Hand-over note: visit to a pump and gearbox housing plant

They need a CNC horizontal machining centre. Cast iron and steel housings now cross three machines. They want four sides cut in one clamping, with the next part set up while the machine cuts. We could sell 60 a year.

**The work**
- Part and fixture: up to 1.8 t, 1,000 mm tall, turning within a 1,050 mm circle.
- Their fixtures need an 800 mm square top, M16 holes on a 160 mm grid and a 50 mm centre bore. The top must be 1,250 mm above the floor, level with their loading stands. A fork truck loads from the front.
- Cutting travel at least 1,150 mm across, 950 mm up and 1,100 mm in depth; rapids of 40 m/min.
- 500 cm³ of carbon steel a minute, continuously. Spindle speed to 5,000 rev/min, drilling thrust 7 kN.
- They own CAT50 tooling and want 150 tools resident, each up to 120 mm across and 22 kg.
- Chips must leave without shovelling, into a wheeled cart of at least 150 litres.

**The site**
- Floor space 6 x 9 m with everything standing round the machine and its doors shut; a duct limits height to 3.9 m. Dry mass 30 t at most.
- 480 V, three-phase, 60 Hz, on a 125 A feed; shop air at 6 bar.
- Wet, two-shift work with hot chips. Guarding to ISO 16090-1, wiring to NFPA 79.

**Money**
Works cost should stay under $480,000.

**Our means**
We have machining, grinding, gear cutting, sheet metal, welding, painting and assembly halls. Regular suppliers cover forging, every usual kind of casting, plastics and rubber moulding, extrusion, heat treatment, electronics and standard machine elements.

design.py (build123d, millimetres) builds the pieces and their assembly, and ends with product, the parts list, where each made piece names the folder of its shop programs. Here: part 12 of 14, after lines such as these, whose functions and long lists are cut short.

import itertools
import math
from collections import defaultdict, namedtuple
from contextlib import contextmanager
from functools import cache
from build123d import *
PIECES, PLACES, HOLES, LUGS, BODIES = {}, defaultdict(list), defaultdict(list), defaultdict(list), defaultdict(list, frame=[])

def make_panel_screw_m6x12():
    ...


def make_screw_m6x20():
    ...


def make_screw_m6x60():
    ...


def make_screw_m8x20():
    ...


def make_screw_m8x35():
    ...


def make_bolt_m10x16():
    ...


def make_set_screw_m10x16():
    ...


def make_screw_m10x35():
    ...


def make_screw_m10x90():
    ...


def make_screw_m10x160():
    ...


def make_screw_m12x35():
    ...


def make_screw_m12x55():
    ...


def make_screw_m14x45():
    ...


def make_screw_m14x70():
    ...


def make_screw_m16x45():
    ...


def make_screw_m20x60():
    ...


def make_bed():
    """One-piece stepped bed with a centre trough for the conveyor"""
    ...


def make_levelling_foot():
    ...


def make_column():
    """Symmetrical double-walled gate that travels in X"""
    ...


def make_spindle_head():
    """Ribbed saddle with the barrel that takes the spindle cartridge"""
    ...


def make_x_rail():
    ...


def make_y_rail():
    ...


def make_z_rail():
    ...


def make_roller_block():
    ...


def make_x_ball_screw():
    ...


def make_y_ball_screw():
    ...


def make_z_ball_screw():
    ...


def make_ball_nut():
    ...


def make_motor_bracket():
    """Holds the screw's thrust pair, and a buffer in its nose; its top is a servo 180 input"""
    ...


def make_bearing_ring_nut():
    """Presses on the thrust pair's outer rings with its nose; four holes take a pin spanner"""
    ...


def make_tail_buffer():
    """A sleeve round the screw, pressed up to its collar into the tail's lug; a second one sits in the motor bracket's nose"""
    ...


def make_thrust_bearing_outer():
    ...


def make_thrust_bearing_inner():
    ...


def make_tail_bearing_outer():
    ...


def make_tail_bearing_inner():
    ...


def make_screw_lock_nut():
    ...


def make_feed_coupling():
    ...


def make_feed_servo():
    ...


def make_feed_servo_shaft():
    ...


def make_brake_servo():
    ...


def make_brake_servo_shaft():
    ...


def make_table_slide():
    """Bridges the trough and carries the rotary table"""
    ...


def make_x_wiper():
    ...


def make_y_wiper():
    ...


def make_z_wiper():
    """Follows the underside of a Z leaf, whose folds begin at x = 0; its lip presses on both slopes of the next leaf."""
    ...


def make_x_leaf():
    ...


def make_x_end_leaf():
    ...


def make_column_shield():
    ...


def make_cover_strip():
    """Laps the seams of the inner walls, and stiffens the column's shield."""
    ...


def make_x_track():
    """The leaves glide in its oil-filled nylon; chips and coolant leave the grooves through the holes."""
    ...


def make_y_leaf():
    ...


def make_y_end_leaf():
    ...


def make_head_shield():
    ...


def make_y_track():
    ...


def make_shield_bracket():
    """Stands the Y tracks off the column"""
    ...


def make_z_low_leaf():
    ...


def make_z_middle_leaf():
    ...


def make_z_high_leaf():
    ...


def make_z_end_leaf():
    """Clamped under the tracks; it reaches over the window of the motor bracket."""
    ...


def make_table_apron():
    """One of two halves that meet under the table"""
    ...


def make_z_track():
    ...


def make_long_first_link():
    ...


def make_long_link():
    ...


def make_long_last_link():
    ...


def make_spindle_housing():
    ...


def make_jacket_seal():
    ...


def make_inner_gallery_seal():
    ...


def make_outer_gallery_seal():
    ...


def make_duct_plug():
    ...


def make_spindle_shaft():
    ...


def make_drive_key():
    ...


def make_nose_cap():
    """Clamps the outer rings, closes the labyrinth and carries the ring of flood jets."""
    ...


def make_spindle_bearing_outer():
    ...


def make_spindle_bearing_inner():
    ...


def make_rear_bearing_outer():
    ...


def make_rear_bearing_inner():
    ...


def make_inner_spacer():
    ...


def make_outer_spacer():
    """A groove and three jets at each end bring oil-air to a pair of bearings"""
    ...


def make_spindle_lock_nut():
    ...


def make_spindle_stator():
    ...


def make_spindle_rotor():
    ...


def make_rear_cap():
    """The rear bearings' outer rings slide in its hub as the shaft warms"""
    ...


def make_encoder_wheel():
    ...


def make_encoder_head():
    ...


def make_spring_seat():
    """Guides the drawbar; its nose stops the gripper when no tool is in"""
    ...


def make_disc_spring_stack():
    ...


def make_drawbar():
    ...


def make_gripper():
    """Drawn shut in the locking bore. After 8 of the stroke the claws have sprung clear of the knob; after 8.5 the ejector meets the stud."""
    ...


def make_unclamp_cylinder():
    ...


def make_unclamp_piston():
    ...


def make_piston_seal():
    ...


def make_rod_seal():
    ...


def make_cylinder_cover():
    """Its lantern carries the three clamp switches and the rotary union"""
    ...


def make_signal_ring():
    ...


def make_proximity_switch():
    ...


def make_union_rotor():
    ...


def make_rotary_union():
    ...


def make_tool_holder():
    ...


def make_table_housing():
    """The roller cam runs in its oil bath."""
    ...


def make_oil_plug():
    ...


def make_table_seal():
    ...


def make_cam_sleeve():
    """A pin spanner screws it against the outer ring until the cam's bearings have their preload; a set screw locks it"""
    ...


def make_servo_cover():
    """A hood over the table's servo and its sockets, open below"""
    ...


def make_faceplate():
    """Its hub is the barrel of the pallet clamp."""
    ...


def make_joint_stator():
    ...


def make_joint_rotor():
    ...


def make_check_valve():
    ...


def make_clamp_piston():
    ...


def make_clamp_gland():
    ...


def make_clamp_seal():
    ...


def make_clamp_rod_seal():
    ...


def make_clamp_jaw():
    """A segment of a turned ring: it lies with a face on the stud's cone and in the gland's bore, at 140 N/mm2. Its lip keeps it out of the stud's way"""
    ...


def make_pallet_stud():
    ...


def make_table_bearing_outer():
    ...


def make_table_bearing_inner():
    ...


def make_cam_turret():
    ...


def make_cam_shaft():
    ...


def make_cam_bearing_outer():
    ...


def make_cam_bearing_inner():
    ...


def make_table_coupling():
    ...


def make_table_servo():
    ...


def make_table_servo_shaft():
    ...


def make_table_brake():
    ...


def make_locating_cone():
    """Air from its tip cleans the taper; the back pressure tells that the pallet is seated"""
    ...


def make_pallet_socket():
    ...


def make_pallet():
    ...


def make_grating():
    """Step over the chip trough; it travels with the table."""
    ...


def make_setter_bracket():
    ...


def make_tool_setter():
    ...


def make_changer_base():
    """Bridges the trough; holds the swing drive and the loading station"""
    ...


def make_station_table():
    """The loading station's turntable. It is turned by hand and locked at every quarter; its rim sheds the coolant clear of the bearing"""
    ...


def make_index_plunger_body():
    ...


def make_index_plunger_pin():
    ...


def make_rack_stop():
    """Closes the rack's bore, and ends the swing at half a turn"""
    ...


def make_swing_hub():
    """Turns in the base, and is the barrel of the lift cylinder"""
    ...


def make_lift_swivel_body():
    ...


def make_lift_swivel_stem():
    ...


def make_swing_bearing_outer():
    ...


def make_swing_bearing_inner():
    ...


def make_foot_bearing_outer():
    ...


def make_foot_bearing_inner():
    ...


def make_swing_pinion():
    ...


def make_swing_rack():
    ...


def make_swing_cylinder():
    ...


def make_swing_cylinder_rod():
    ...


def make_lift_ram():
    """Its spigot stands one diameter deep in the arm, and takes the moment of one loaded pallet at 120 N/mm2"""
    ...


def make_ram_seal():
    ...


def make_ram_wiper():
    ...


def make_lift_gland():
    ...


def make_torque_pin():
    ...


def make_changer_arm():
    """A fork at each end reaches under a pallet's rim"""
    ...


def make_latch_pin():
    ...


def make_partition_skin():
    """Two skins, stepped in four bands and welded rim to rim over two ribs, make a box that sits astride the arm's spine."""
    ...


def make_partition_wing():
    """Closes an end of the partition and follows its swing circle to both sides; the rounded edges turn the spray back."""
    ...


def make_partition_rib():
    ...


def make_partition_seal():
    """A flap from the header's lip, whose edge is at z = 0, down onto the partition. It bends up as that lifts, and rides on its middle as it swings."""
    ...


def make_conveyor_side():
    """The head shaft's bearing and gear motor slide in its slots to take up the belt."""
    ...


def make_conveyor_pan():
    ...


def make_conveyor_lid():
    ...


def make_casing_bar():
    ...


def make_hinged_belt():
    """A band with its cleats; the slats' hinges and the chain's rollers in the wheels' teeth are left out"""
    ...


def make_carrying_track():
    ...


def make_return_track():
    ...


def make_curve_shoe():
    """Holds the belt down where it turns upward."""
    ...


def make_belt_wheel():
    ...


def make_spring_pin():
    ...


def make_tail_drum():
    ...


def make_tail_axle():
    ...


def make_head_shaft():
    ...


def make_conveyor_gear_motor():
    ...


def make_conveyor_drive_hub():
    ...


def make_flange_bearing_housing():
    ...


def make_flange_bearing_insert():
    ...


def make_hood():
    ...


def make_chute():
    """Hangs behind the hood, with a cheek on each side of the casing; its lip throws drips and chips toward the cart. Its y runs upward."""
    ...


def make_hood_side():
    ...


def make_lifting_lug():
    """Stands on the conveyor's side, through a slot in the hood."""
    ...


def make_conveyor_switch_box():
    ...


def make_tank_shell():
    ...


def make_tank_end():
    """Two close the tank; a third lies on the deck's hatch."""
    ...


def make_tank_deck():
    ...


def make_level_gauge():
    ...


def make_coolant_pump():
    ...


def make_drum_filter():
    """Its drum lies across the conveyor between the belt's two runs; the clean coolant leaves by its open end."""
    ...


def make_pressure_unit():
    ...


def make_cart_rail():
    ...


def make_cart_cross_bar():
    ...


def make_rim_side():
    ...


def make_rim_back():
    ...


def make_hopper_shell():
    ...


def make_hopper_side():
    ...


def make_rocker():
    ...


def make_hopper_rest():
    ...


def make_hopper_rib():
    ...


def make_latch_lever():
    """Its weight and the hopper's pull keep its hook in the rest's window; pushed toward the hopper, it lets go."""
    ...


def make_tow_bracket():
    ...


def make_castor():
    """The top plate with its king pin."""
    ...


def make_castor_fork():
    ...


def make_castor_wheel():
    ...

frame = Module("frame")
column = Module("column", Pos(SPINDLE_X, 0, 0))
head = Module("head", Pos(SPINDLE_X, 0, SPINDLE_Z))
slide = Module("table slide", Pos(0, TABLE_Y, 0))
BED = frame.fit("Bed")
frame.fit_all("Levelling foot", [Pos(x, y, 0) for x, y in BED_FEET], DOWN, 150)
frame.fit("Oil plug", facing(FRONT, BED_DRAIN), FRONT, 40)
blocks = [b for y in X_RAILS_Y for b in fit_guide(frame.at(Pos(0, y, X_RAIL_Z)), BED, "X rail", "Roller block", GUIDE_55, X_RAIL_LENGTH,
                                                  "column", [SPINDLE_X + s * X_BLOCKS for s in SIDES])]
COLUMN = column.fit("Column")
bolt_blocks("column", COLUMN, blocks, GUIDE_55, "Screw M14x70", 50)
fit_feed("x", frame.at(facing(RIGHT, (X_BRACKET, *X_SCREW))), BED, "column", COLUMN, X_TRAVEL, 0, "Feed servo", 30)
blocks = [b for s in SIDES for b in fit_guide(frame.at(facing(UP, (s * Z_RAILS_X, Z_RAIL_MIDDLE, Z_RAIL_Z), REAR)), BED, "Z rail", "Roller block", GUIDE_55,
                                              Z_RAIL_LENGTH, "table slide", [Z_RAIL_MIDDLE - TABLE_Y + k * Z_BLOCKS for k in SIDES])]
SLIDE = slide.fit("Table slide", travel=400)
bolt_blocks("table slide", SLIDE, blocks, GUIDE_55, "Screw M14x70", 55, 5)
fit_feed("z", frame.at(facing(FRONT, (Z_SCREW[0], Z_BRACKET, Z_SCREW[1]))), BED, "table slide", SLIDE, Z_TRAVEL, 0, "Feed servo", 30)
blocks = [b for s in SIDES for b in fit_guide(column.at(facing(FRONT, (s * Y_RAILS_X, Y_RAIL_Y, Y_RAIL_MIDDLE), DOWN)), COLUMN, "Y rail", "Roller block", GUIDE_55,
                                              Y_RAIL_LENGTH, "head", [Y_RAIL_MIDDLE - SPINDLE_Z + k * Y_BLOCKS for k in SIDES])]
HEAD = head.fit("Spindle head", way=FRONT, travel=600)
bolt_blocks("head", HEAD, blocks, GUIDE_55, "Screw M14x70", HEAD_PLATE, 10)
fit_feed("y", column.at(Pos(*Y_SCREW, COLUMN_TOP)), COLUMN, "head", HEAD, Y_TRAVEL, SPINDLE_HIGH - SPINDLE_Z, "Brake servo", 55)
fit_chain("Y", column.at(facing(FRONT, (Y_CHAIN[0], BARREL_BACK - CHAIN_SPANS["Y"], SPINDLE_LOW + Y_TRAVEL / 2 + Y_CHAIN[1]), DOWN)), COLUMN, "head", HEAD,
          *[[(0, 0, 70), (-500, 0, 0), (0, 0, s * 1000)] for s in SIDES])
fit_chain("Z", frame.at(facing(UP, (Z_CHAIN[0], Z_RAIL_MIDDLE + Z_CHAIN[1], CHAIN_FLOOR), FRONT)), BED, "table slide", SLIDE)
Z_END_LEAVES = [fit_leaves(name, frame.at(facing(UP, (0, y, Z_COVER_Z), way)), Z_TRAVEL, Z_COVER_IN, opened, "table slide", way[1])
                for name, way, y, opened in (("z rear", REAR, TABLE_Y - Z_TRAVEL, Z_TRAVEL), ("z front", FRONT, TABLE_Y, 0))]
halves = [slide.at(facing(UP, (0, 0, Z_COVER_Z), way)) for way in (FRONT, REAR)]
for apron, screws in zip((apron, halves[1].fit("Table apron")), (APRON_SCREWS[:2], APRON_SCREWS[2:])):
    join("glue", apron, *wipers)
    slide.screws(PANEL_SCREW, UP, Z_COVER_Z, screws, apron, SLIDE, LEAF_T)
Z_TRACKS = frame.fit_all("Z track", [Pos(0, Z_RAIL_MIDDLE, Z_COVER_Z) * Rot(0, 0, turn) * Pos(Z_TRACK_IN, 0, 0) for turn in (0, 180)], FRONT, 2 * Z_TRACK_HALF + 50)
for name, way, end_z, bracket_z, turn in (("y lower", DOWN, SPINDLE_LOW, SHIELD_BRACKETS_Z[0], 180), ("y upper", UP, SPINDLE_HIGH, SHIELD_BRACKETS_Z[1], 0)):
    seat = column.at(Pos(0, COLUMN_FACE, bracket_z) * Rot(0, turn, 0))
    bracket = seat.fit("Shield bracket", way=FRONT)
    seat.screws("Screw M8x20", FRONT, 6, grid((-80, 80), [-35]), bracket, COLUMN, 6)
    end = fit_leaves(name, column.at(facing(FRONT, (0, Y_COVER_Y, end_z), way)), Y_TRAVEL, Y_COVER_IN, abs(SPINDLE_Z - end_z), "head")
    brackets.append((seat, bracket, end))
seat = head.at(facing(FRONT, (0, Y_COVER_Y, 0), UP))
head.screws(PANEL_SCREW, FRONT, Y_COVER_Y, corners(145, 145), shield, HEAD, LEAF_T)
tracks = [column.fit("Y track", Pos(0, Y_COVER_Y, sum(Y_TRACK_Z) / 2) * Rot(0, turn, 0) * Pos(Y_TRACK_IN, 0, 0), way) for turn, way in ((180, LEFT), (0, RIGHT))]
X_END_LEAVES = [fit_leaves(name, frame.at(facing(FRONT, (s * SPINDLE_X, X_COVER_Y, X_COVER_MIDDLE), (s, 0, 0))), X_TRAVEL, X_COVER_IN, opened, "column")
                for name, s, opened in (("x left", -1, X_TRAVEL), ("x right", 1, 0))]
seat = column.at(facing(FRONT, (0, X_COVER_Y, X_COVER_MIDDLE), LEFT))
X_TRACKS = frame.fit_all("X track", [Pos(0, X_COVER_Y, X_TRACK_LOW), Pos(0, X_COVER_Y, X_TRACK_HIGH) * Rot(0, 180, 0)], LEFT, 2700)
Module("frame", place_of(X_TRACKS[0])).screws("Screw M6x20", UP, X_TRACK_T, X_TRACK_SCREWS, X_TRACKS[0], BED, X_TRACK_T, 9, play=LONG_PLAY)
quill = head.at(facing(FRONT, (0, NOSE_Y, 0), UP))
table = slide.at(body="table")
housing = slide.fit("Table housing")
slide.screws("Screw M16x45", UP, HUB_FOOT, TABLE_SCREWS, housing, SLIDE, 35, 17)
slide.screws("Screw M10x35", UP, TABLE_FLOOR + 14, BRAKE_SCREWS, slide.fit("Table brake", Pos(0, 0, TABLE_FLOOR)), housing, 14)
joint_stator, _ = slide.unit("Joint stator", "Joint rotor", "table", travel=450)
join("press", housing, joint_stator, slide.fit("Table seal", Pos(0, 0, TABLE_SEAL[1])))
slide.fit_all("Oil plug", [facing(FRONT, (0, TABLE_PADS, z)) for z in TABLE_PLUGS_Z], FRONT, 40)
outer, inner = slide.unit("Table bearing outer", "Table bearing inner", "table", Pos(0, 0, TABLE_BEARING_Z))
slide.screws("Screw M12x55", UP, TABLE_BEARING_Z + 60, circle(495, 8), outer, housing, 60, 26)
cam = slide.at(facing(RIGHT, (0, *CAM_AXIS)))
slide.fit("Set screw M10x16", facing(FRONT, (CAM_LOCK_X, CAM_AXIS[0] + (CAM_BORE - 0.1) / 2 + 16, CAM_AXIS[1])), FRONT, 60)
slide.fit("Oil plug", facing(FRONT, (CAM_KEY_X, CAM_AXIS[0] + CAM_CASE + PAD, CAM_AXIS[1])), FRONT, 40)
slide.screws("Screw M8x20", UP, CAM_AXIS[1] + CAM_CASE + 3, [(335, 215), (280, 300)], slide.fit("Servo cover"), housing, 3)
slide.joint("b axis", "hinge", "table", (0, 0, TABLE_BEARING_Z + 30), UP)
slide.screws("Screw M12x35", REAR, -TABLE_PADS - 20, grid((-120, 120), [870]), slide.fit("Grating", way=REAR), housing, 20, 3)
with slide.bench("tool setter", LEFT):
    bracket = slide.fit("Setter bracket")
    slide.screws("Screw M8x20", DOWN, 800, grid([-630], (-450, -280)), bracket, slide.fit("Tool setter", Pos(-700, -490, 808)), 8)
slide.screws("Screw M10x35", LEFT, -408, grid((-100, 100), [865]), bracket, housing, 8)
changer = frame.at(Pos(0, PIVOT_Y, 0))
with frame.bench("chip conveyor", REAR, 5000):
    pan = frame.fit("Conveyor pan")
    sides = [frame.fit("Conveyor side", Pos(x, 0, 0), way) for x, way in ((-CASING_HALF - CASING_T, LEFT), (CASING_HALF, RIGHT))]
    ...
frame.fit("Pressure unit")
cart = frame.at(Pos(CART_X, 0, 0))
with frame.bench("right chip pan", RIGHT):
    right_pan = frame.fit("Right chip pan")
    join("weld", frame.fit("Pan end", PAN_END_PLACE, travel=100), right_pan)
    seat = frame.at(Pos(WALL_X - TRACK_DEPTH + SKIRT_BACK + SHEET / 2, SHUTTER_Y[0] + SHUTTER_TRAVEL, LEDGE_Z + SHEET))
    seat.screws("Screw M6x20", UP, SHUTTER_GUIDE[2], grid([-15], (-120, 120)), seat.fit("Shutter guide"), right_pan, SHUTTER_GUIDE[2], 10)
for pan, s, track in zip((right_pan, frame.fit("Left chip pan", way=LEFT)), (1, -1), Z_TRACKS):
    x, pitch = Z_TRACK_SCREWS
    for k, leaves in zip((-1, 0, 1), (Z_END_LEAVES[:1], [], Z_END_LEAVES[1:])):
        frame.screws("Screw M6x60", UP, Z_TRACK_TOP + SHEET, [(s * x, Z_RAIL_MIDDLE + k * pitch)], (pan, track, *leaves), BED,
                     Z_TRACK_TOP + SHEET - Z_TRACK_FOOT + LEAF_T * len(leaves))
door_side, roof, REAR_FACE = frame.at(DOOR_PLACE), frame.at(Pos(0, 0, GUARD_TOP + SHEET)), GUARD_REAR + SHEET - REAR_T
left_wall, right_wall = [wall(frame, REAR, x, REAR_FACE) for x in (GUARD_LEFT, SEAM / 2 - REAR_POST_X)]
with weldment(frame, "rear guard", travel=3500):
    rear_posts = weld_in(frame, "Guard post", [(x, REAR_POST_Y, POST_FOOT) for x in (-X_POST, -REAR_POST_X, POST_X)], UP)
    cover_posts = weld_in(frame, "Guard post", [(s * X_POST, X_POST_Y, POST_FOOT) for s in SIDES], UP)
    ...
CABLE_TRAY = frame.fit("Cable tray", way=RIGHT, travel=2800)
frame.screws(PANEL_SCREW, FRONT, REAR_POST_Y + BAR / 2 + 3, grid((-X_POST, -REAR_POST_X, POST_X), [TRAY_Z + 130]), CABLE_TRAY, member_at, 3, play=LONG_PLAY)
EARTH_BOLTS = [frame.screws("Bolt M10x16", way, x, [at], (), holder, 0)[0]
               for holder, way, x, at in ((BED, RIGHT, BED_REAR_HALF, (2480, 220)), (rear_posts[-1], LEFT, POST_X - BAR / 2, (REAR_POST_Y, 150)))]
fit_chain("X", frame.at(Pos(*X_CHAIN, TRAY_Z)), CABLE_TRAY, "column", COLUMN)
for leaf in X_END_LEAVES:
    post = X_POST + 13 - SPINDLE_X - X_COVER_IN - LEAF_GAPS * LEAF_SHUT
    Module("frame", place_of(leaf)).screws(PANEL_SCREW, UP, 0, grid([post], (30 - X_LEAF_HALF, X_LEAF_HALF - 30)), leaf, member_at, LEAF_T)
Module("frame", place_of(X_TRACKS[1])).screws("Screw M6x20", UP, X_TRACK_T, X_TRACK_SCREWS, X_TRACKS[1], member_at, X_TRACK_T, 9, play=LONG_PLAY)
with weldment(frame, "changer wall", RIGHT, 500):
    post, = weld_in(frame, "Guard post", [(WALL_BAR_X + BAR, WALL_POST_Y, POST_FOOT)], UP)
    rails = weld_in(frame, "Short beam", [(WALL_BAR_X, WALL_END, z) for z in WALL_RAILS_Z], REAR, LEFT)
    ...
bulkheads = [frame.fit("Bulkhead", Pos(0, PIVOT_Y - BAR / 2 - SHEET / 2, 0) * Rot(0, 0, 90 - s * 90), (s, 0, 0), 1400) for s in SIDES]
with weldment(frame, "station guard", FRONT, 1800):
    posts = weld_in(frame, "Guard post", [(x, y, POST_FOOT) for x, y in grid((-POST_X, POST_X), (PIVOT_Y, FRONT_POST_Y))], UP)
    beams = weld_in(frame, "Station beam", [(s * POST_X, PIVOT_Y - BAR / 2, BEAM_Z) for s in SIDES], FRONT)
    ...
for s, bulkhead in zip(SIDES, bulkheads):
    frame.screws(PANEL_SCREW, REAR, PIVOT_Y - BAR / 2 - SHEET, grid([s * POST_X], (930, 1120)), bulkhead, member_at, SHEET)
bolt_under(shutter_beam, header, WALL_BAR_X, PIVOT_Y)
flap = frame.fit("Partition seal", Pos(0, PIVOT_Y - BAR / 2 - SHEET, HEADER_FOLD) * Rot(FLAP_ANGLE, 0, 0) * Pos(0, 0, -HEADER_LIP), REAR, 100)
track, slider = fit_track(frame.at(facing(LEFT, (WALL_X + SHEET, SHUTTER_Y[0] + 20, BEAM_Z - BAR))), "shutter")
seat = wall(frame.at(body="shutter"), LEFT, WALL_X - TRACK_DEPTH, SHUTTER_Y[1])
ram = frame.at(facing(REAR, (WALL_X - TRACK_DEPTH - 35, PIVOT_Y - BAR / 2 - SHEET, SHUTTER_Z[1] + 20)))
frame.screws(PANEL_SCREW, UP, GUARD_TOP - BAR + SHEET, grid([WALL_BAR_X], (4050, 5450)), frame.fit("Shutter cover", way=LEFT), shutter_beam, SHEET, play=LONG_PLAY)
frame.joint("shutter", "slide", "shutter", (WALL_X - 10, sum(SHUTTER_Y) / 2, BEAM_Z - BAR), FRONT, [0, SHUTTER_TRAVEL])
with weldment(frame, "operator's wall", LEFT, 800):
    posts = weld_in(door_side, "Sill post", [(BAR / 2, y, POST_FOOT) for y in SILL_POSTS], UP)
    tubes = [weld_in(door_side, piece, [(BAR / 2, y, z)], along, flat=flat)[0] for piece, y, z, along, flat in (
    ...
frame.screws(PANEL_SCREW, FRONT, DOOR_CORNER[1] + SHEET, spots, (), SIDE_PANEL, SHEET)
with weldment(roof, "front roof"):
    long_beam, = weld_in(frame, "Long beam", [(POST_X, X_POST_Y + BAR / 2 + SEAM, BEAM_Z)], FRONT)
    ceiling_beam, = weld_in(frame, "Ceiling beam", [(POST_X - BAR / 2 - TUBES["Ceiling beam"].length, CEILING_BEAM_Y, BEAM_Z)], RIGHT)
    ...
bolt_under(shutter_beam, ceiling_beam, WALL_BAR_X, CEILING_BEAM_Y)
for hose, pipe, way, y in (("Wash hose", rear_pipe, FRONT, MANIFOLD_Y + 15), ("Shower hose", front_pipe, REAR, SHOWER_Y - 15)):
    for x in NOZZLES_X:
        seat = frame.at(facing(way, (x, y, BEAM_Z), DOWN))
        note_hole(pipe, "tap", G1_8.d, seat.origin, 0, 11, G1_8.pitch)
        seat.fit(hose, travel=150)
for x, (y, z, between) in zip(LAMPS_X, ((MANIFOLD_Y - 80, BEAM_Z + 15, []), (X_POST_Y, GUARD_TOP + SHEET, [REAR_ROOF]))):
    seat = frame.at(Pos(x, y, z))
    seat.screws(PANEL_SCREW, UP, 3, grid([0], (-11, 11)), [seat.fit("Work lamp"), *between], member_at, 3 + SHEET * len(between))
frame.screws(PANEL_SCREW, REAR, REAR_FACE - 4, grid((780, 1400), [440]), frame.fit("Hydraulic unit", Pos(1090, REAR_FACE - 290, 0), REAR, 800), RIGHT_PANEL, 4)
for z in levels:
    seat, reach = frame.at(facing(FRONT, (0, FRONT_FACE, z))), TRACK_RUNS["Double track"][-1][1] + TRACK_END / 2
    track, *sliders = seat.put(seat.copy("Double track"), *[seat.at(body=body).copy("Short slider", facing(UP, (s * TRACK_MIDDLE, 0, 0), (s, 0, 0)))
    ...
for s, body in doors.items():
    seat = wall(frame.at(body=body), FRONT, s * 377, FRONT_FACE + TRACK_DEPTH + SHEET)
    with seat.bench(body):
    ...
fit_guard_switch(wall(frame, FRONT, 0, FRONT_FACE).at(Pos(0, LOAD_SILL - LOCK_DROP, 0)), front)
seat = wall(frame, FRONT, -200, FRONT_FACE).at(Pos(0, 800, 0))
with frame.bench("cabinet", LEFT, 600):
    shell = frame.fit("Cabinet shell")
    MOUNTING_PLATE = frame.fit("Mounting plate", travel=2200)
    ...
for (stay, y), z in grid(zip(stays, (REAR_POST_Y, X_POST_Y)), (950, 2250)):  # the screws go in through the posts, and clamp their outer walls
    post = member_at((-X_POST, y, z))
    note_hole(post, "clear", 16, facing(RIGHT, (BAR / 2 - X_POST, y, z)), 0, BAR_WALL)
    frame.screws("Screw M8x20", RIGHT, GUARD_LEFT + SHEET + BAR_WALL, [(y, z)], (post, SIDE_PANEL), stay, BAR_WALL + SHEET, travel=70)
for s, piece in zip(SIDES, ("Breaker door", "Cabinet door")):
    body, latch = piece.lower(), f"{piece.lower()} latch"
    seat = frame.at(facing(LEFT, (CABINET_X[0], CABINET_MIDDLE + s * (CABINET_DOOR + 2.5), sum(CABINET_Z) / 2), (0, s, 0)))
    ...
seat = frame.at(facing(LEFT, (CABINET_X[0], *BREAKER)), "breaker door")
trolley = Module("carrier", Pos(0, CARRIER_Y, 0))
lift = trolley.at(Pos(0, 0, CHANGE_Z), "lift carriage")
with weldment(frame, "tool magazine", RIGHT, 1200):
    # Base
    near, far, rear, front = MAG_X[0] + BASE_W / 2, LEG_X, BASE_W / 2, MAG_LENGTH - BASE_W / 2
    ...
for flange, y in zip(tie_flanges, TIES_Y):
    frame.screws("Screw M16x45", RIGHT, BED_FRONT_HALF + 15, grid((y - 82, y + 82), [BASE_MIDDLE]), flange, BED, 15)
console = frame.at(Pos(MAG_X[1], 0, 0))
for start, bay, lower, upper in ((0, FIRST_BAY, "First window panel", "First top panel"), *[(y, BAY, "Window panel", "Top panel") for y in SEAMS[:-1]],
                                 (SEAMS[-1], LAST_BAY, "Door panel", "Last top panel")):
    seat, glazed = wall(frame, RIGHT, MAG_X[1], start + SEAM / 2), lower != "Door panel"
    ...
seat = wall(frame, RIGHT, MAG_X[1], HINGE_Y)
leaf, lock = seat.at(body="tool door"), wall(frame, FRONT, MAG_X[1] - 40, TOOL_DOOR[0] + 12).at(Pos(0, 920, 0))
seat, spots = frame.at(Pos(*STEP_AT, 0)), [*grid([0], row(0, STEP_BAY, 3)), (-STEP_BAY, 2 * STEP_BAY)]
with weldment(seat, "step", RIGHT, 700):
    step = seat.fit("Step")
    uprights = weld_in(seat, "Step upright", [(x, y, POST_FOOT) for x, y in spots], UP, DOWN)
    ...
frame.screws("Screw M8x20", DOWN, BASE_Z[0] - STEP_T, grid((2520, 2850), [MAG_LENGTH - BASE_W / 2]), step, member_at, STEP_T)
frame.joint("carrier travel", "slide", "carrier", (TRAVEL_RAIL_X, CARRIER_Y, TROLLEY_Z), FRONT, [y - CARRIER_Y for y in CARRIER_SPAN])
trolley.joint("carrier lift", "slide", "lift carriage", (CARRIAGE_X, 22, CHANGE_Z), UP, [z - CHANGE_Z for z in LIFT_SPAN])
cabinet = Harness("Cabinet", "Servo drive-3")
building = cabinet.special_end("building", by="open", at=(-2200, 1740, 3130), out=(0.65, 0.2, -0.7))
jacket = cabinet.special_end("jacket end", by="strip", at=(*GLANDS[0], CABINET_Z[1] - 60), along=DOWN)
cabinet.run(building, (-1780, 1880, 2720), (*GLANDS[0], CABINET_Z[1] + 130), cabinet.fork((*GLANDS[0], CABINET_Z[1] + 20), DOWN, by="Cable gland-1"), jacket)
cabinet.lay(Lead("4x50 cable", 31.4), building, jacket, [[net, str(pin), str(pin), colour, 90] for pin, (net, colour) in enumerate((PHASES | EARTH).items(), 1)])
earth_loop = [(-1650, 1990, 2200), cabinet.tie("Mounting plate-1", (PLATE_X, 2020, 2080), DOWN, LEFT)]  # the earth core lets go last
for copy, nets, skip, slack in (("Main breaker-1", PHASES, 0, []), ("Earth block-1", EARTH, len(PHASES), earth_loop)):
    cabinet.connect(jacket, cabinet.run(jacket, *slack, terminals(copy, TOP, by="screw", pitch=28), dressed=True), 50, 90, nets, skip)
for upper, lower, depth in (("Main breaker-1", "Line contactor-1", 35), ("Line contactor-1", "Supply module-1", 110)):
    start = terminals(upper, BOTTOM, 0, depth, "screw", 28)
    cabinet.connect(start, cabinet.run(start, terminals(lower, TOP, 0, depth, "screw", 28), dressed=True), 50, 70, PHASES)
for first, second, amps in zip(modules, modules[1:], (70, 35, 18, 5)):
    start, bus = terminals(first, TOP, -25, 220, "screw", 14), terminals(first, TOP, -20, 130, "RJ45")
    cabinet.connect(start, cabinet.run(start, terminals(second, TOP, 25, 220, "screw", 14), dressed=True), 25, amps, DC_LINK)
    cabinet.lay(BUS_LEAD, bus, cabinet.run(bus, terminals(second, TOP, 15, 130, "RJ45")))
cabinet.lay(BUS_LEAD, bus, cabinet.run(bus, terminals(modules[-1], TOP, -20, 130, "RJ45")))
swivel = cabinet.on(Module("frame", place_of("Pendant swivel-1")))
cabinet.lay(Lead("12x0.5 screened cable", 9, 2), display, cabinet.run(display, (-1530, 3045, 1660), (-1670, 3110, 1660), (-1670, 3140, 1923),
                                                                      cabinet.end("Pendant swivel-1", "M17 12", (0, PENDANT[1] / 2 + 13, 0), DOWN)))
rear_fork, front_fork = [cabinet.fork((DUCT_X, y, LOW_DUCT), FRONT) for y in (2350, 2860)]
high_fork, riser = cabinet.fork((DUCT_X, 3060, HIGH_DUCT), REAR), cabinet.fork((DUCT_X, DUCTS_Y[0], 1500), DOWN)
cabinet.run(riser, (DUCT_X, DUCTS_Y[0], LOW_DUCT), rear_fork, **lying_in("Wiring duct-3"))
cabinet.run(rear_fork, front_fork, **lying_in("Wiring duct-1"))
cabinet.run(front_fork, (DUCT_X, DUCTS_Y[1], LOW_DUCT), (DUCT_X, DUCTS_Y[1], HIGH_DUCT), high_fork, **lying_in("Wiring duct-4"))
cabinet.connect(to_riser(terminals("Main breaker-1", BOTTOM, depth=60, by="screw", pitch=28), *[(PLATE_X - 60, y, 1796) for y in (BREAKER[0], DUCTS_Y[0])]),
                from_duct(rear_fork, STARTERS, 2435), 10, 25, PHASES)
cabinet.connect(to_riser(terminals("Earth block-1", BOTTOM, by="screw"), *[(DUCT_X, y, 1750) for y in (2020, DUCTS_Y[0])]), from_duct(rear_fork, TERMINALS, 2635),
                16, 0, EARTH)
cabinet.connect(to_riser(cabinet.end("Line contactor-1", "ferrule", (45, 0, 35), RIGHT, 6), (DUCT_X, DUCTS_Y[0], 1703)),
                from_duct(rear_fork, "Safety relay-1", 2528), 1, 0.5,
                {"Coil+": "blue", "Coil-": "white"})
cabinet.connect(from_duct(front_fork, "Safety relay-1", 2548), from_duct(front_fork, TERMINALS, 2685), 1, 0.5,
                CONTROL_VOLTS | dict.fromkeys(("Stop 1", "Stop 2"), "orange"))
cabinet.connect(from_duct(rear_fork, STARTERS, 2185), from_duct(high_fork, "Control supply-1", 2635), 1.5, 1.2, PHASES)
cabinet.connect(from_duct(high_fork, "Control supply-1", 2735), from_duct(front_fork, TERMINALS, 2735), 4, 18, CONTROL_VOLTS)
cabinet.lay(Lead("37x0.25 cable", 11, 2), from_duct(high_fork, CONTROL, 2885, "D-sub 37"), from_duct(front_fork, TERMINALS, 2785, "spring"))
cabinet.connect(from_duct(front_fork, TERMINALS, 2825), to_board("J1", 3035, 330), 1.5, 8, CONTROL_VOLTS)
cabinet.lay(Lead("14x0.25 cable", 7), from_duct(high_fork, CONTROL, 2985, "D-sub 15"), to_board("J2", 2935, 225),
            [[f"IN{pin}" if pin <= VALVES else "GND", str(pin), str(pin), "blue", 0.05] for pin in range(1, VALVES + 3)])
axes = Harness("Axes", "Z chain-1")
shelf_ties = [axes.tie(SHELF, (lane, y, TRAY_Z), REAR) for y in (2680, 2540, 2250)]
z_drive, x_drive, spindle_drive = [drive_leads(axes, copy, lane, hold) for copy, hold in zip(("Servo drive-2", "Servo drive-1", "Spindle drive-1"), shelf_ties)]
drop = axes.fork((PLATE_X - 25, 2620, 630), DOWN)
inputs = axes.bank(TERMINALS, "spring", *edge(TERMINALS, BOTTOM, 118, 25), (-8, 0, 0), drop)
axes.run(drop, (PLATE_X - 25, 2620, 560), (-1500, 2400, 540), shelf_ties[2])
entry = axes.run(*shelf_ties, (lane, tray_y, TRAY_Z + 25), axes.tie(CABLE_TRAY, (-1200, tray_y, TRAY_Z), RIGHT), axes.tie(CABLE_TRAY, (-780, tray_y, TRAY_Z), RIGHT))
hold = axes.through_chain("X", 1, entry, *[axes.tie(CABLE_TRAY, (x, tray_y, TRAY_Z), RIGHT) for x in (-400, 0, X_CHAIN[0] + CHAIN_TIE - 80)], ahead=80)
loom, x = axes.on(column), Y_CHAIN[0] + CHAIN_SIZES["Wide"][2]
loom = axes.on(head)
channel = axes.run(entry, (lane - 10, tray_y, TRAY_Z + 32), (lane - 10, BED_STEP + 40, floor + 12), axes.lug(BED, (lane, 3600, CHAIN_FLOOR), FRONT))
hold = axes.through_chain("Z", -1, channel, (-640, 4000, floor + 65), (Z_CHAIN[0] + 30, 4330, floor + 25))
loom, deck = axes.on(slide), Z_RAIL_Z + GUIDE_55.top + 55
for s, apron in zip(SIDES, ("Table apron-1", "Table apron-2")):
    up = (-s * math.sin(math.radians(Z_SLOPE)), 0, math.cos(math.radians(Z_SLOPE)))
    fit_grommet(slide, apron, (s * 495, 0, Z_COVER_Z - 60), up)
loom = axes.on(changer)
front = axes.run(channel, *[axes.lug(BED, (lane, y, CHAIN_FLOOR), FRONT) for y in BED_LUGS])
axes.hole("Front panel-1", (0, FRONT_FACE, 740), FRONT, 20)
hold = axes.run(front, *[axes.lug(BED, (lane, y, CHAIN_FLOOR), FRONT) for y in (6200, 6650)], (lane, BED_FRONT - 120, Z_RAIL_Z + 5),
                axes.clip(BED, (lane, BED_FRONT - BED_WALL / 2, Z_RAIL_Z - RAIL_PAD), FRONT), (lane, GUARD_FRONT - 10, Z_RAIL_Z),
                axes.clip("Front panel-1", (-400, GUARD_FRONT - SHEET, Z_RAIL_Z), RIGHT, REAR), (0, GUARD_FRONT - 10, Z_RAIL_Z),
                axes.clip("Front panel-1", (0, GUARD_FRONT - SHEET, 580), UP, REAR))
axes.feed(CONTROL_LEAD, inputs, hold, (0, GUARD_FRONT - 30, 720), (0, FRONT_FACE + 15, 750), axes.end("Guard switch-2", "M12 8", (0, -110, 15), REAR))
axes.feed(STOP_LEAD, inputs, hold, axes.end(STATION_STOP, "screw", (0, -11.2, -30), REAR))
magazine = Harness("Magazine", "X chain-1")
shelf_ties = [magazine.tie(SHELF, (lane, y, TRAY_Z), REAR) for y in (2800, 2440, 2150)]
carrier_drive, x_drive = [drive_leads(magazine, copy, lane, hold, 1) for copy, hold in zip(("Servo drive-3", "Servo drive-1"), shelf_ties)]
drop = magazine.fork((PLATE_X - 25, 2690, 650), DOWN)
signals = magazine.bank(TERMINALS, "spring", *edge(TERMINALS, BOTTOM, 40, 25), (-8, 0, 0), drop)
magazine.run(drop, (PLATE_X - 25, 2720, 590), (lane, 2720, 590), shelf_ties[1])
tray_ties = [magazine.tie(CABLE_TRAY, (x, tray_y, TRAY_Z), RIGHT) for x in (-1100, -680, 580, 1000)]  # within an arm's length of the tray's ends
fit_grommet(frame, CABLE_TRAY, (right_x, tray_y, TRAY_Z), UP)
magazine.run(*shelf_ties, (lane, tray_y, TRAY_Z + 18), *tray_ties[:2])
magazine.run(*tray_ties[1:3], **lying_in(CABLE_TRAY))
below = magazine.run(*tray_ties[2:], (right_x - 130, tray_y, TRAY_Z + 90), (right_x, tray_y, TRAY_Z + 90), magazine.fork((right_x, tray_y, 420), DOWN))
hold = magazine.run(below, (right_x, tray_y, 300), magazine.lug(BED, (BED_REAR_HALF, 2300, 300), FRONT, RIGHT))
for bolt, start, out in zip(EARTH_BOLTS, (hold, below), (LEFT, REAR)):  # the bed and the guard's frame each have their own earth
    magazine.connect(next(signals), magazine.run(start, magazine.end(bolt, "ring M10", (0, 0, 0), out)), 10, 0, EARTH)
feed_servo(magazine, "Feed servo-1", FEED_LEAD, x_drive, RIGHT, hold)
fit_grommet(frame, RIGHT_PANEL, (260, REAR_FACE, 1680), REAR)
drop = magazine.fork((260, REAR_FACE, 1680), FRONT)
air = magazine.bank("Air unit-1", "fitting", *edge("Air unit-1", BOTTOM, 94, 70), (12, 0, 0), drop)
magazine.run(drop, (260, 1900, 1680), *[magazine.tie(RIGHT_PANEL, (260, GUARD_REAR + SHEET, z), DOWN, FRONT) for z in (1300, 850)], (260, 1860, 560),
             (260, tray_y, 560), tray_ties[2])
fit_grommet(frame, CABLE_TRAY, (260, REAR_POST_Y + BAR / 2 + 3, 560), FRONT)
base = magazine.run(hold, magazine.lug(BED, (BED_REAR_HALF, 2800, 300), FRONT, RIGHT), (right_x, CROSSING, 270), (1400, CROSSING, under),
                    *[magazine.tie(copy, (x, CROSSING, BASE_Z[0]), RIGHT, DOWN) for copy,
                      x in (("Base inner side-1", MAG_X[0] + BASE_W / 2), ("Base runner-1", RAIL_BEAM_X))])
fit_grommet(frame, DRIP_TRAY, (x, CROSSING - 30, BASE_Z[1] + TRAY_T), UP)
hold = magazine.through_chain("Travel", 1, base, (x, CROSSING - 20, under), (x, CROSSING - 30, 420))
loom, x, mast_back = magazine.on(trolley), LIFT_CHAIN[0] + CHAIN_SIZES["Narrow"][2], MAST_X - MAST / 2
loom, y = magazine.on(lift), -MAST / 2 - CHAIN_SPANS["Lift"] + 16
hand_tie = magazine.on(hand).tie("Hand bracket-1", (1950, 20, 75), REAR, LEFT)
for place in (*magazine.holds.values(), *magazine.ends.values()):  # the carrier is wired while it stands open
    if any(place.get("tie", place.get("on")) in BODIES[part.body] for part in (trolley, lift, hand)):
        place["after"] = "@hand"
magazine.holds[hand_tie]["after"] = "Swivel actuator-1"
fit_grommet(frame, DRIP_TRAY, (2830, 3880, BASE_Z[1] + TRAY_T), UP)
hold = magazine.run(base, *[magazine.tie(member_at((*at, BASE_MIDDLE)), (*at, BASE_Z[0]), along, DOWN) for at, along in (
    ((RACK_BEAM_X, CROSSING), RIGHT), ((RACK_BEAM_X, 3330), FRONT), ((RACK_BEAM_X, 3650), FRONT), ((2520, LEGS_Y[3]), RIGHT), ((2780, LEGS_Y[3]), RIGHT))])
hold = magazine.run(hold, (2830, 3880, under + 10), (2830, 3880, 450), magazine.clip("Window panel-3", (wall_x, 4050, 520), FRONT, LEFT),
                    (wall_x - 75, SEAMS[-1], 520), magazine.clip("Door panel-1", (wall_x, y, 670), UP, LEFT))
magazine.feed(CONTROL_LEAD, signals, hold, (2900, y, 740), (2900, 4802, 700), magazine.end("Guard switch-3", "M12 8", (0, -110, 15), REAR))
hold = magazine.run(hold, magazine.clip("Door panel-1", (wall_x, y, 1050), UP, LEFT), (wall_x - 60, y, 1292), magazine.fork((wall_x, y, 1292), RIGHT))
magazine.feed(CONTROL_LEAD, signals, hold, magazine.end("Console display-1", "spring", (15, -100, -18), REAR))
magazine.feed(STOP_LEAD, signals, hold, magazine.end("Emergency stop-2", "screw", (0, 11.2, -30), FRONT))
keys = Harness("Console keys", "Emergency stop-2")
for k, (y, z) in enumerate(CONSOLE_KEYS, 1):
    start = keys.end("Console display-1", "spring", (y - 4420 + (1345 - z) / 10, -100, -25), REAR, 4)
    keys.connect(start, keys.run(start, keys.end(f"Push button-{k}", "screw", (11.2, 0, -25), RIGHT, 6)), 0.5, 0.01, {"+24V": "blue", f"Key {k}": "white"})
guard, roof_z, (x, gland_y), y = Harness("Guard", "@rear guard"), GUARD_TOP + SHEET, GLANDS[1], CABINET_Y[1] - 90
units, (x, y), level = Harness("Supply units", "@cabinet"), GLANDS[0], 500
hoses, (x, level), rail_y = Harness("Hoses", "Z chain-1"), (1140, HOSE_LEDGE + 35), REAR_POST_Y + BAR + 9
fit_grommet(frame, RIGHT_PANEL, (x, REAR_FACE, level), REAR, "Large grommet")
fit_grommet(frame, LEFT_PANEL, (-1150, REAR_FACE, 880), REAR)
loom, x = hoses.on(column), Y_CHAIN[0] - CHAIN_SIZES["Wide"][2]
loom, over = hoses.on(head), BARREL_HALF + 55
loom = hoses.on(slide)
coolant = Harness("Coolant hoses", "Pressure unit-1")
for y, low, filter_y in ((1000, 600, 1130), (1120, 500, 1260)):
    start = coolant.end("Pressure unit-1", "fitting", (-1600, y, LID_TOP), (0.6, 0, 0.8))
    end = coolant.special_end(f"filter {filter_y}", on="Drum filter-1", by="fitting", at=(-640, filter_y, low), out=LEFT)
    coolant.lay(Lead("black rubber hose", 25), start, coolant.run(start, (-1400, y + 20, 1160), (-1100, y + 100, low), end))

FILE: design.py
if __name__ == "__main__":
    assembly = Compound(children=[
        *[place * make_panel_screw_m6x12() for place in PLACES["Panel screw M6x12"]],  # Panel screw M6x12
        *[place * make_screw_m6x20() for place in PLACES["Screw M6x20"]],  # Screw M6x20
        *[place * make_screw_m6x60() for place in PLACES["Screw M6x60"]],  # Screw M6x60
        *[place * make_screw_m8x20() for place in PLACES["Screw M8x20"]],  # Screw M8x20
        *[place * make_screw_m8x35() for place in PLACES["Screw M8x35"]],  # Screw M8x35
        *[place * make_bolt_m10x16() for place in PLACES["Bolt M10x16"]],  # Bolt M10x16
        *[place * make_set_screw_m10x16() for place in PLACES["Set screw M10x16"]],  # Set screw M10x16
        *[place * make_screw_m10x35() for place in PLACES["Screw M10x35"]],  # Screw M10x35
        *[place * make_screw_m10x90() for place in PLACES["Screw M10x90"]],  # Screw M10x90
        *[place * make_screw_m10x160() for place in PLACES["Screw M10x160"]],  # Screw M10x160
        *[place * make_screw_m12x35() for place in PLACES["Screw M12x35"]],  # Screw M12x35
        *[place * make_screw_m12x55() for place in PLACES["Screw M12x55"]],  # Screw M12x55
        *[place * make_screw_m14x45() for place in PLACES["Screw M14x45"]],  # Screw M14x45
        *[place * make_screw_m14x70() for place in PLACES["Screw M14x70"]],  # Screw M14x70
        *[place * make_screw_m16x45() for place in PLACES["Screw M16x45"]],  # Screw M16x45
        *[place * make_screw_m20x60() for place in PLACES["Screw M20x60"]],  # Screw M20x60
        *[place * make_bed() for place in PLACES["Bed"]],  # Bed
        *[place * make_levelling_foot() for place in PLACES["Levelling foot"]],  # Levelling foot
        *[place * make_column() for place in PLACES["Column"]],  # Column
        *[place * make_spindle_head() for place in PLACES["Spindle head"]],  # Spindle head
        *[place * make_x_rail() for place in PLACES["X rail"]],  # X rail
        *[place * make_y_rail() for place in PLACES["Y rail"]],  # Y rail
        *[place * make_z_rail() for place in PLACES["Z rail"]],  # Z rail
        *[place * make_roller_block() for place in PLACES["Roller block"]],  # Roller block
        *[place * make_x_ball_screw() for place in PLACES["X ball screw"]],  # X ball screw
        *[place * make_y_ball_screw() for place in PLACES["Y ball screw"]],  # Y ball screw
        *[place * make_z_ball_screw() for place in PLACES["Z ball screw"]],  # Z ball screw
        *[place * make_ball_nut() for place in PLACES["Ball nut"]],  # Ball nut
        *[place * make_motor_bracket() for place in PLACES["Motor bracket"]],  # Motor bracket
        *[place * make_bearing_ring_nut() for place in PLACES["Bearing ring nut"]],  # Bearing ring nut
        *[place * make_tail_buffer() for place in PLACES["Tail buffer"]],  # Tail buffer
        *[place * make_thrust_bearing_outer() for place in PLACES["Thrust bearing outer"]],  # Thrust bearing outer
        *[place * make_thrust_bearing_inner() for place in PLACES["Thrust bearing inner"]],  # Thrust bearing inner
        *[place * make_tail_bearing_outer() for place in PLACES["Tail bearing outer"]],  # Tail bearing outer
        *[place * make_tail_bearing_inner() for place in PLACES["Tail bearing inner"]],  # Tail bearing inner
        *[place * make_screw_lock_nut() for place in PLACES["Screw lock nut"]],  # Screw lock nut
        *[place * make_feed_coupling() for place in PLACES["Feed coupling"]],  # Feed coupling
        *[place * make_feed_servo() for place in PLACES["Feed servo"]],  # Feed servo
        *[place * make_feed_servo_shaft() for place in PLACES["Feed servo shaft"]],  # Feed servo shaft
        *[place * make_brake_servo() for place in PLACES["Brake servo"]],  # Brake servo
        *[place * make_brake_servo_shaft() for place in PLACES["Brake servo shaft"]],  # Brake servo shaft
        *[place * make_table_slide() for place in PLACES["Table slide"]],  # Table slide
        *[place * make_x_wiper() for place in PLACES["X wiper"]],  # X wiper
        *[place * make_y_wiper() for place in PLACES["Y wiper"]],  # Y wiper
        *[place * make_z_wiper() for place in PLACES["Z wiper"]],  # Z wiper
        *[place * make_x_leaf() for place in PLACES["X leaf"]],  # X leaf
        *[place * make_x_end_leaf() for place in PLACES["X end leaf"]],  # X end leaf
        *[place * make_column_shield() for place in PLACES["Column shield"]],  # Column shield
        *[place * make_cover_strip() for place in PLACES["Cover strip"]],  # Cover strip
        *[place * make_x_track() for place in PLACES["X track"]],  # X track
        *[place * make_y_leaf() for place in PLACES["Y leaf"]],  # Y leaf
        *[place * make_y_end_leaf() for place in PLACES["Y end leaf"]],  # Y end leaf
        *[place * make_head_shield() for place in PLACES["Head shield"]],  # Head shield
        *[place * make_y_track() for place in PLACES["Y track"]],  # Y track
        *[place * make_shield_bracket() for place in PLACES["Shield bracket"]],  # Shield bracket
        *[place * make_z_low_leaf() for place in PLACES["Z low leaf"]],  # Z low leaf
        *[place * make_z_middle_leaf() for place in PLACES["Z middle leaf"]],  # Z middle leaf
        *[place * make_z_high_leaf() for place in PLACES["Z high leaf"]],  # Z high leaf
        *[place * make_z_end_leaf() for place in PLACES["Z end leaf"]],  # Z end leaf
        *[place * make_table_apron() for place in PLACES["Table apron"]],  # Table apron
        *[place * make_z_track() for place in PLACES["Z track"]],  # Z track
        *[place * make_long_first_link() for place in PLACES["Long first link"]],  # Long first link
        *[place * make_long_link() for place in PLACES["Long link"]],  # Long link
        *[place * make_long_last_link() for place in PLACES["Long last link"]],  # Long last link
        *[place * make_spindle_housing() for place in PLACES["Spindle housing"]],  # Spindle housing
        *[place * make_jacket_seal() for place in PLACES["Jacket seal"]],  # Jacket seal
        *[place * make_inner_gallery_seal() for place in PLACES["Inner gallery seal"]],  # Inner gallery seal
        *[place * make_outer_gallery_seal() for place in PLACES["Outer gallery seal"]],  # Outer gallery seal
        *[place * make_duct_plug() for place in PLACES["Duct plug"]],  # Duct plug
        *[place * make_spindle_shaft() for place in PLACES["Spindle shaft"]],  # Spindle shaft
        *[place * make_drive_key() for place in PLACES["Drive key"]],  # Drive key
        *[place * make_nose_cap() for place in PLACES["Nose cap"]],  # Nose cap
        *[place * make_spindle_bearing_outer() for place in PLACES["Spindle bearing outer"]],  # Spindle bearing outer
        *[place * make_spindle_bearing_inner() for place in PLACES["Spindle bearing inner"]],  # Spindle bearing inner
        *[place * make_rear_bearing_outer() for place in PLACES["Rear bearing outer"]],  # Rear bearing outer
        *[place * make_rear_bearing_inner() for place in PLACES["Rear bearing inner"]],  # Rear bearing inner
        *[place * make_inner_spacer() for place in PLACES["Inner spacer"]],  # Inner spacer
        *[place * make_outer_spacer() for place in PLACES["Outer spacer"]],  # Outer spacer
        *[place * make_spindle_lock_nut() for place in PLACES["Spindle lock nut"]],  # Spindle lock nut
        *[place * make_spindle_stator() for place in PLACES["Spindle stator"]],  # Spindle stator
        *[place * make_spindle_rotor() for place in PLACES["Spindle rotor"]],  # Spindle rotor
        *[place * make_rear_cap() for place in PLACES["Rear cap"]],  # Rear cap
        *[place * make_encoder_wheel() for place in PLACES["Encoder wheel"]],  # Encoder wheel
        *[place * make_encoder_head() for place in PLACES["Encoder head"]],  # Encoder head
        *[place * make_spring_seat() for place in PLACES["Spring seat"]],  # Spring seat
        *[place * make_disc_spring_stack() for place in PLACES["Disc spring stack"]],  # Disc spring stack
        *[place * make_drawbar() for place in PLACES["Drawbar"]],  # Drawbar
        *[place * make_gripper() for place in PLACES["Gripper"]],  # Gripper
        *[place * make_unclamp_cylinder() for place in PLACES["Unclamp cylinder"]],  # Unclamp cylinder
        *[place * make_unclamp_piston() for place in PLACES["Unclamp piston"]],  # Unclamp piston
        *[place * make_piston_seal() for place in PLACES["Piston seal"]],  # Piston seal
        *[place * make_rod_seal() for place in PLACES["Rod seal"]],  # Rod seal
        *[place * make_cylinder_cover() for place in PLACES["Cylinder cover"]],  # Cylinder cover
        *[place * make_signal_ring() for place in PLACES["Signal ring"]],  # Signal ring
        *[place * make_proximity_switch() for place in PLACES["Proximity switch"]],  # Proximity switch
        *[place * make_union_rotor() for place in PLACES["Union rotor"]],  # Union rotor

        *[place * make_rotary_union() for place in PLACES["Rotary union"]],  # Rotary union
        *[place * make_tool_holder() for place in PLACES["Tool holder"]],  # Tool holder
        *[place * make_table_housing() for place in PLACES["Table housing"]],  # Table housing
        *[place * make_oil_plug() for place in PLACES["Oil plug"]],  # Oil plug
        *[place * make_table_seal() for place in PLACES["Table seal"]],  # Table seal
        *[place * make_cam_sleeve() for place in PLACES["Cam sleeve"]],  # Cam sleeve
        *[place * make_servo_cover() for place in PLACES["Servo cover"]],  # Servo cover
        *[place * make_faceplate() for place in PLACES["Faceplate"]],  # Faceplate
        *[place * make_joint_stator() for place in PLACES["Joint stator"]],  # Joint stator
        *[place * make_joint_rotor() for place in PLACES["Joint rotor"]],  # Joint rotor
        *[place * make_check_valve() for place in PLACES["Check valve"]],  # Check valve
        *[place * make_clamp_piston() for place in PLACES["Clamp piston"]],  # Clamp piston
        *[place * make_clamp_gland() for place in PLACES["Clamp gland"]],  # Clamp gland
        *[place * make_clamp_seal() for place in PLACES["Clamp seal"]],  # Clamp seal
        *[place * make_clamp_rod_seal() for place in PLACES["Clamp rod seal"]],  # Clamp rod seal
        *[place * make_clamp_jaw() for place in PLACES["Clamp jaw"]],  # Clamp jaw
        *[place * make_pallet_stud() for place in PLACES["Pallet stud"]],  # Pallet stud
        *[place * make_table_bearing_outer() for place in PLACES["Table bearing outer"]],  # Table bearing outer
        *[place * make_table_bearing_inner() for place in PLACES["Table bearing inner"]],  # Table bearing inner
        *[place * make_cam_turret() for place in PLACES["Cam turret"]],  # Cam turret
        *[place * make_cam_shaft() for place in PLACES["Cam shaft"]],  # Cam shaft
        *[place * make_cam_bearing_outer() for place in PLACES["Cam bearing outer"]],  # Cam bearing outer
        *[place * make_cam_bearing_inner() for place in PLACES["Cam bearing inner"]],  # Cam bearing inner
        *[place * make_table_coupling() for place in PLACES["Table coupling"]],  # Table coupling
        *[place * make_table_servo() for place in PLACES["Table servo"]],  # Table servo
        *[place * make_table_servo_shaft() for place in PLACES["Table servo shaft"]],  # Table servo shaft
        *[place * make_table_brake() for place in PLACES["Table brake"]],  # Table brake
        *[place * make_locating_cone() for place in PLACES["Locating cone"]],  # Locating cone
        *[place * make_pallet_socket() for place in PLACES["Pallet socket"]],  # Pallet socket
        *[place * make_pallet() for place in PLACES["Pallet"]],  # Pallet
        *[place * make_grating() for place in PLACES["Grating"]],  # Grating
        *[place * make_setter_bracket() for place in PLACES["Setter bracket"]],  # Setter bracket
        *[place * make_tool_setter() for place in PLACES["Tool setter"]],  # Tool setter
        *[place * make_changer_base() for place in PLACES["Changer base"]],  # Changer base
        *[place * make_station_table() for place in PLACES["Station table"]],  # Station table
        *[place * make_index_plunger_body() for place in PLACES["Index plunger body"]],  # Index plunger body
        *[place * make_index_plunger_pin() for place in PLACES["Index plunger pin"]],  # Index plunger pin
        *[place * make_rack_stop() for place in PLACES["Rack stop"]],  # Rack stop
        *[place * make_swing_hub() for place in PLACES["Swing hub"]],  # Swing hub
        *[place * make_lift_swivel_body() for place in PLACES["Lift swivel body"]],  # Lift swivel body
        *[place * make_lift_swivel_stem() for place in PLACES["Lift swivel stem"]],  # Lift swivel stem
        *[place * make_swing_bearing_outer() for place in PLACES["Swing bearing outer"]],  # Swing bearing outer
        *[place * make_swing_bearing_inner() for place in PLACES["Swing bearing inner"]],  # Swing bearing inner
        *[place * make_foot_bearing_outer() for place in PLACES["Foot bearing outer"]],  # Foot bearing outer
        *[place * make_foot_bearing_inner() for place in PLACES["Foot bearing inner"]],  # Foot bearing inner
        *[place * make_swing_pinion() for place in PLACES["Swing pinion"]],  # Swing pinion
        *[place * make_swing_rack() for place in PLACES["Swing rack"]],  # Swing rack
        *[place * make_swing_cylinder() for place in PLACES["Swing cylinder"]],  # Swing cylinder
        *[place * make_swing_cylinder_rod() for place in PLACES["Swing cylinder rod"]],  # Swing cylinder rod
        *[place * make_lift_ram() for place in PLACES["Lift ram"]],  # Lift ram
        *[place * make_ram_seal() for place in PLACES["Ram seal"]],  # Ram seal
        *[place * make_ram_wiper() for place in PLACES["Ram wiper"]],  # Ram wiper
        *[place * make_lift_gland() for place in PLACES["Lift gland"]],  # Lift gland
        *[place * make_torque_pin() for place in PLACES["Torque pin"]],  # Torque pin
        *[place * make_changer_arm() for place in PLACES["Changer arm"]],  # Changer arm
        *[place * make_latch_pin() for place in PLACES["Latch pin"]],  # Latch pin
        *[place * make_partition_skin() for place in PLACES["Partition skin"]],  # Partition skin
        *[place * make_partition_wing() for place in PLACES["Partition wing"]],  # Partition wing
        *[place * make_partition_rib() for place in PLACES["Partition rib"]],  # Partition rib
        *[place * make_partition_seal() for place in PLACES["Partition seal"]],  # Partition seal
        *[place * make_conveyor_side() for place in PLACES["Conveyor side"]],  # Conveyor side
        *[place * make_conveyor_pan() for place in PLACES["Conveyor pan"]],  # Conveyor pan
        *[place * make_conveyor_lid() for place in PLACES["Conveyor lid"]],  # Conveyor lid
        *[place * make_casing_bar() for place in PLACES["Casing bar"]],  # Casing bar
        *[place * make_hinged_belt() for place in PLACES["Hinged belt"]],  # Hinged belt
        *[place * make_carrying_track() for place in PLACES["Carrying track"]],  # Carrying track
        *[place * make_return_track() for place in PLACES["Return track"]],  # Return track
        *[place * make_curve_shoe() for place in PLACES["Curve shoe"]],  # Curve shoe
        *[place * make_belt_wheel() for place in PLACES["Belt wheel"]],  # Belt wheel
        *[place * make_spring_pin() for place in PLACES["Spring pin"]],  # Spring pin
        *[place * make_tail_drum() for place in PLACES["Tail drum"]],  # Tail drum
        *[place * make_tail_axle() for place in PLACES["Tail axle"]],  # Tail axle
        *[place * make_head_shaft() for place in PLACES["Head shaft"]],  # Head shaft
        *[place * make_conveyor_gear_motor() for place in PLACES["Conveyor gear motor"]],  # Conveyor gear motor
        *[place * make_conveyor_drive_hub() for place in PLACES["Conveyor drive hub"]],  # Conveyor drive hub
        *[place * make_flange_bearing_housing() for place in PLACES["Flange bearing housing"]],  # Flange bearing housing
        *[place * make_flange_bearing_insert() for place in PLACES["Flange bearing insert"]],  # Flange bearing insert
        *[place * make_hood() for place in PLACES["Hood"]],  # Hood
        *[place * make_chute() for place in PLACES["Chute"]],  # Chute
        *[place * make_hood_side() for place in PLACES["Hood side"]],  # Hood side
        *[place * make_lifting_lug() for place in PLACES["Lifting lug"]],  # Lifting lug
        *[place * make_conveyor_switch_box() for place in PLACES["Conveyor switch box"]],  # Conveyor switch box
        *[place * make_tank_shell() for place in PLACES["Tank shell"]],  # Tank shell
        *[place * make_tank_end() for place in PLACES["Tank end"]],  # Tank end
        *[place * make_tank_deck() for place in PLACES["Tank deck"]],  # Tank deck
        *[place * make_level_gauge() for place in PLACES["Level gauge"]],  # Level gauge
        *[place * make_coolant_pump() for place in PLACES["Coolant pump"]],  # Coolant pump
        *[place * make_drum_filter() for place in PLACES["Drum filter"]],  # Drum filter
        *[place * make_pressure_unit() for place in PLACES["Pressure unit"]],  # Pressure unit
        *[place * make_cart_rail() for place in PLACES["Cart rail"]],  # Cart rail
        *[place * make_cart_cross_bar() for place in PLACES["Cart cross bar"]],  # Cart cross bar
        *[place * make_rim_side() for place in PLACES["Rim side"]],  # Rim side
        *[place * make_rim_back() for place in PLACES["Rim back"]],  # Rim back
        *[place * make_hopper_shell() for place in PLACES["Hopper shell"]],  # Hopper shell
        *[place * make_hopper_side() for place in PLACES["Hopper side"]],  # Hopper side
        *[place * make_rocker() for place in PLACES["Rocker"]],  # Rocker
        *[place * make_hopper_rest() for place in PLACES["Hopper rest"]],  # Hopper rest
        *[place * make_hopper_rib() for place in PLACES["Hopper rib"]],  # Hopper rib
        *[place * make_latch_lever() for place in PLACES["Latch lever"]],  # Latch lever
        *[place * make_tow_bracket() for place in PLACES["Tow bracket"]],  # Tow bracket
        *[place * make_castor() for place in PLACES["Castor"]],  # Castor
        *[place * make_castor_fork() for place in PLACES["Castor fork"]],  # Castor fork
        *[place * make_castor_wheel() for place in PLACES["Castor wheel"]],  # Castor wheel
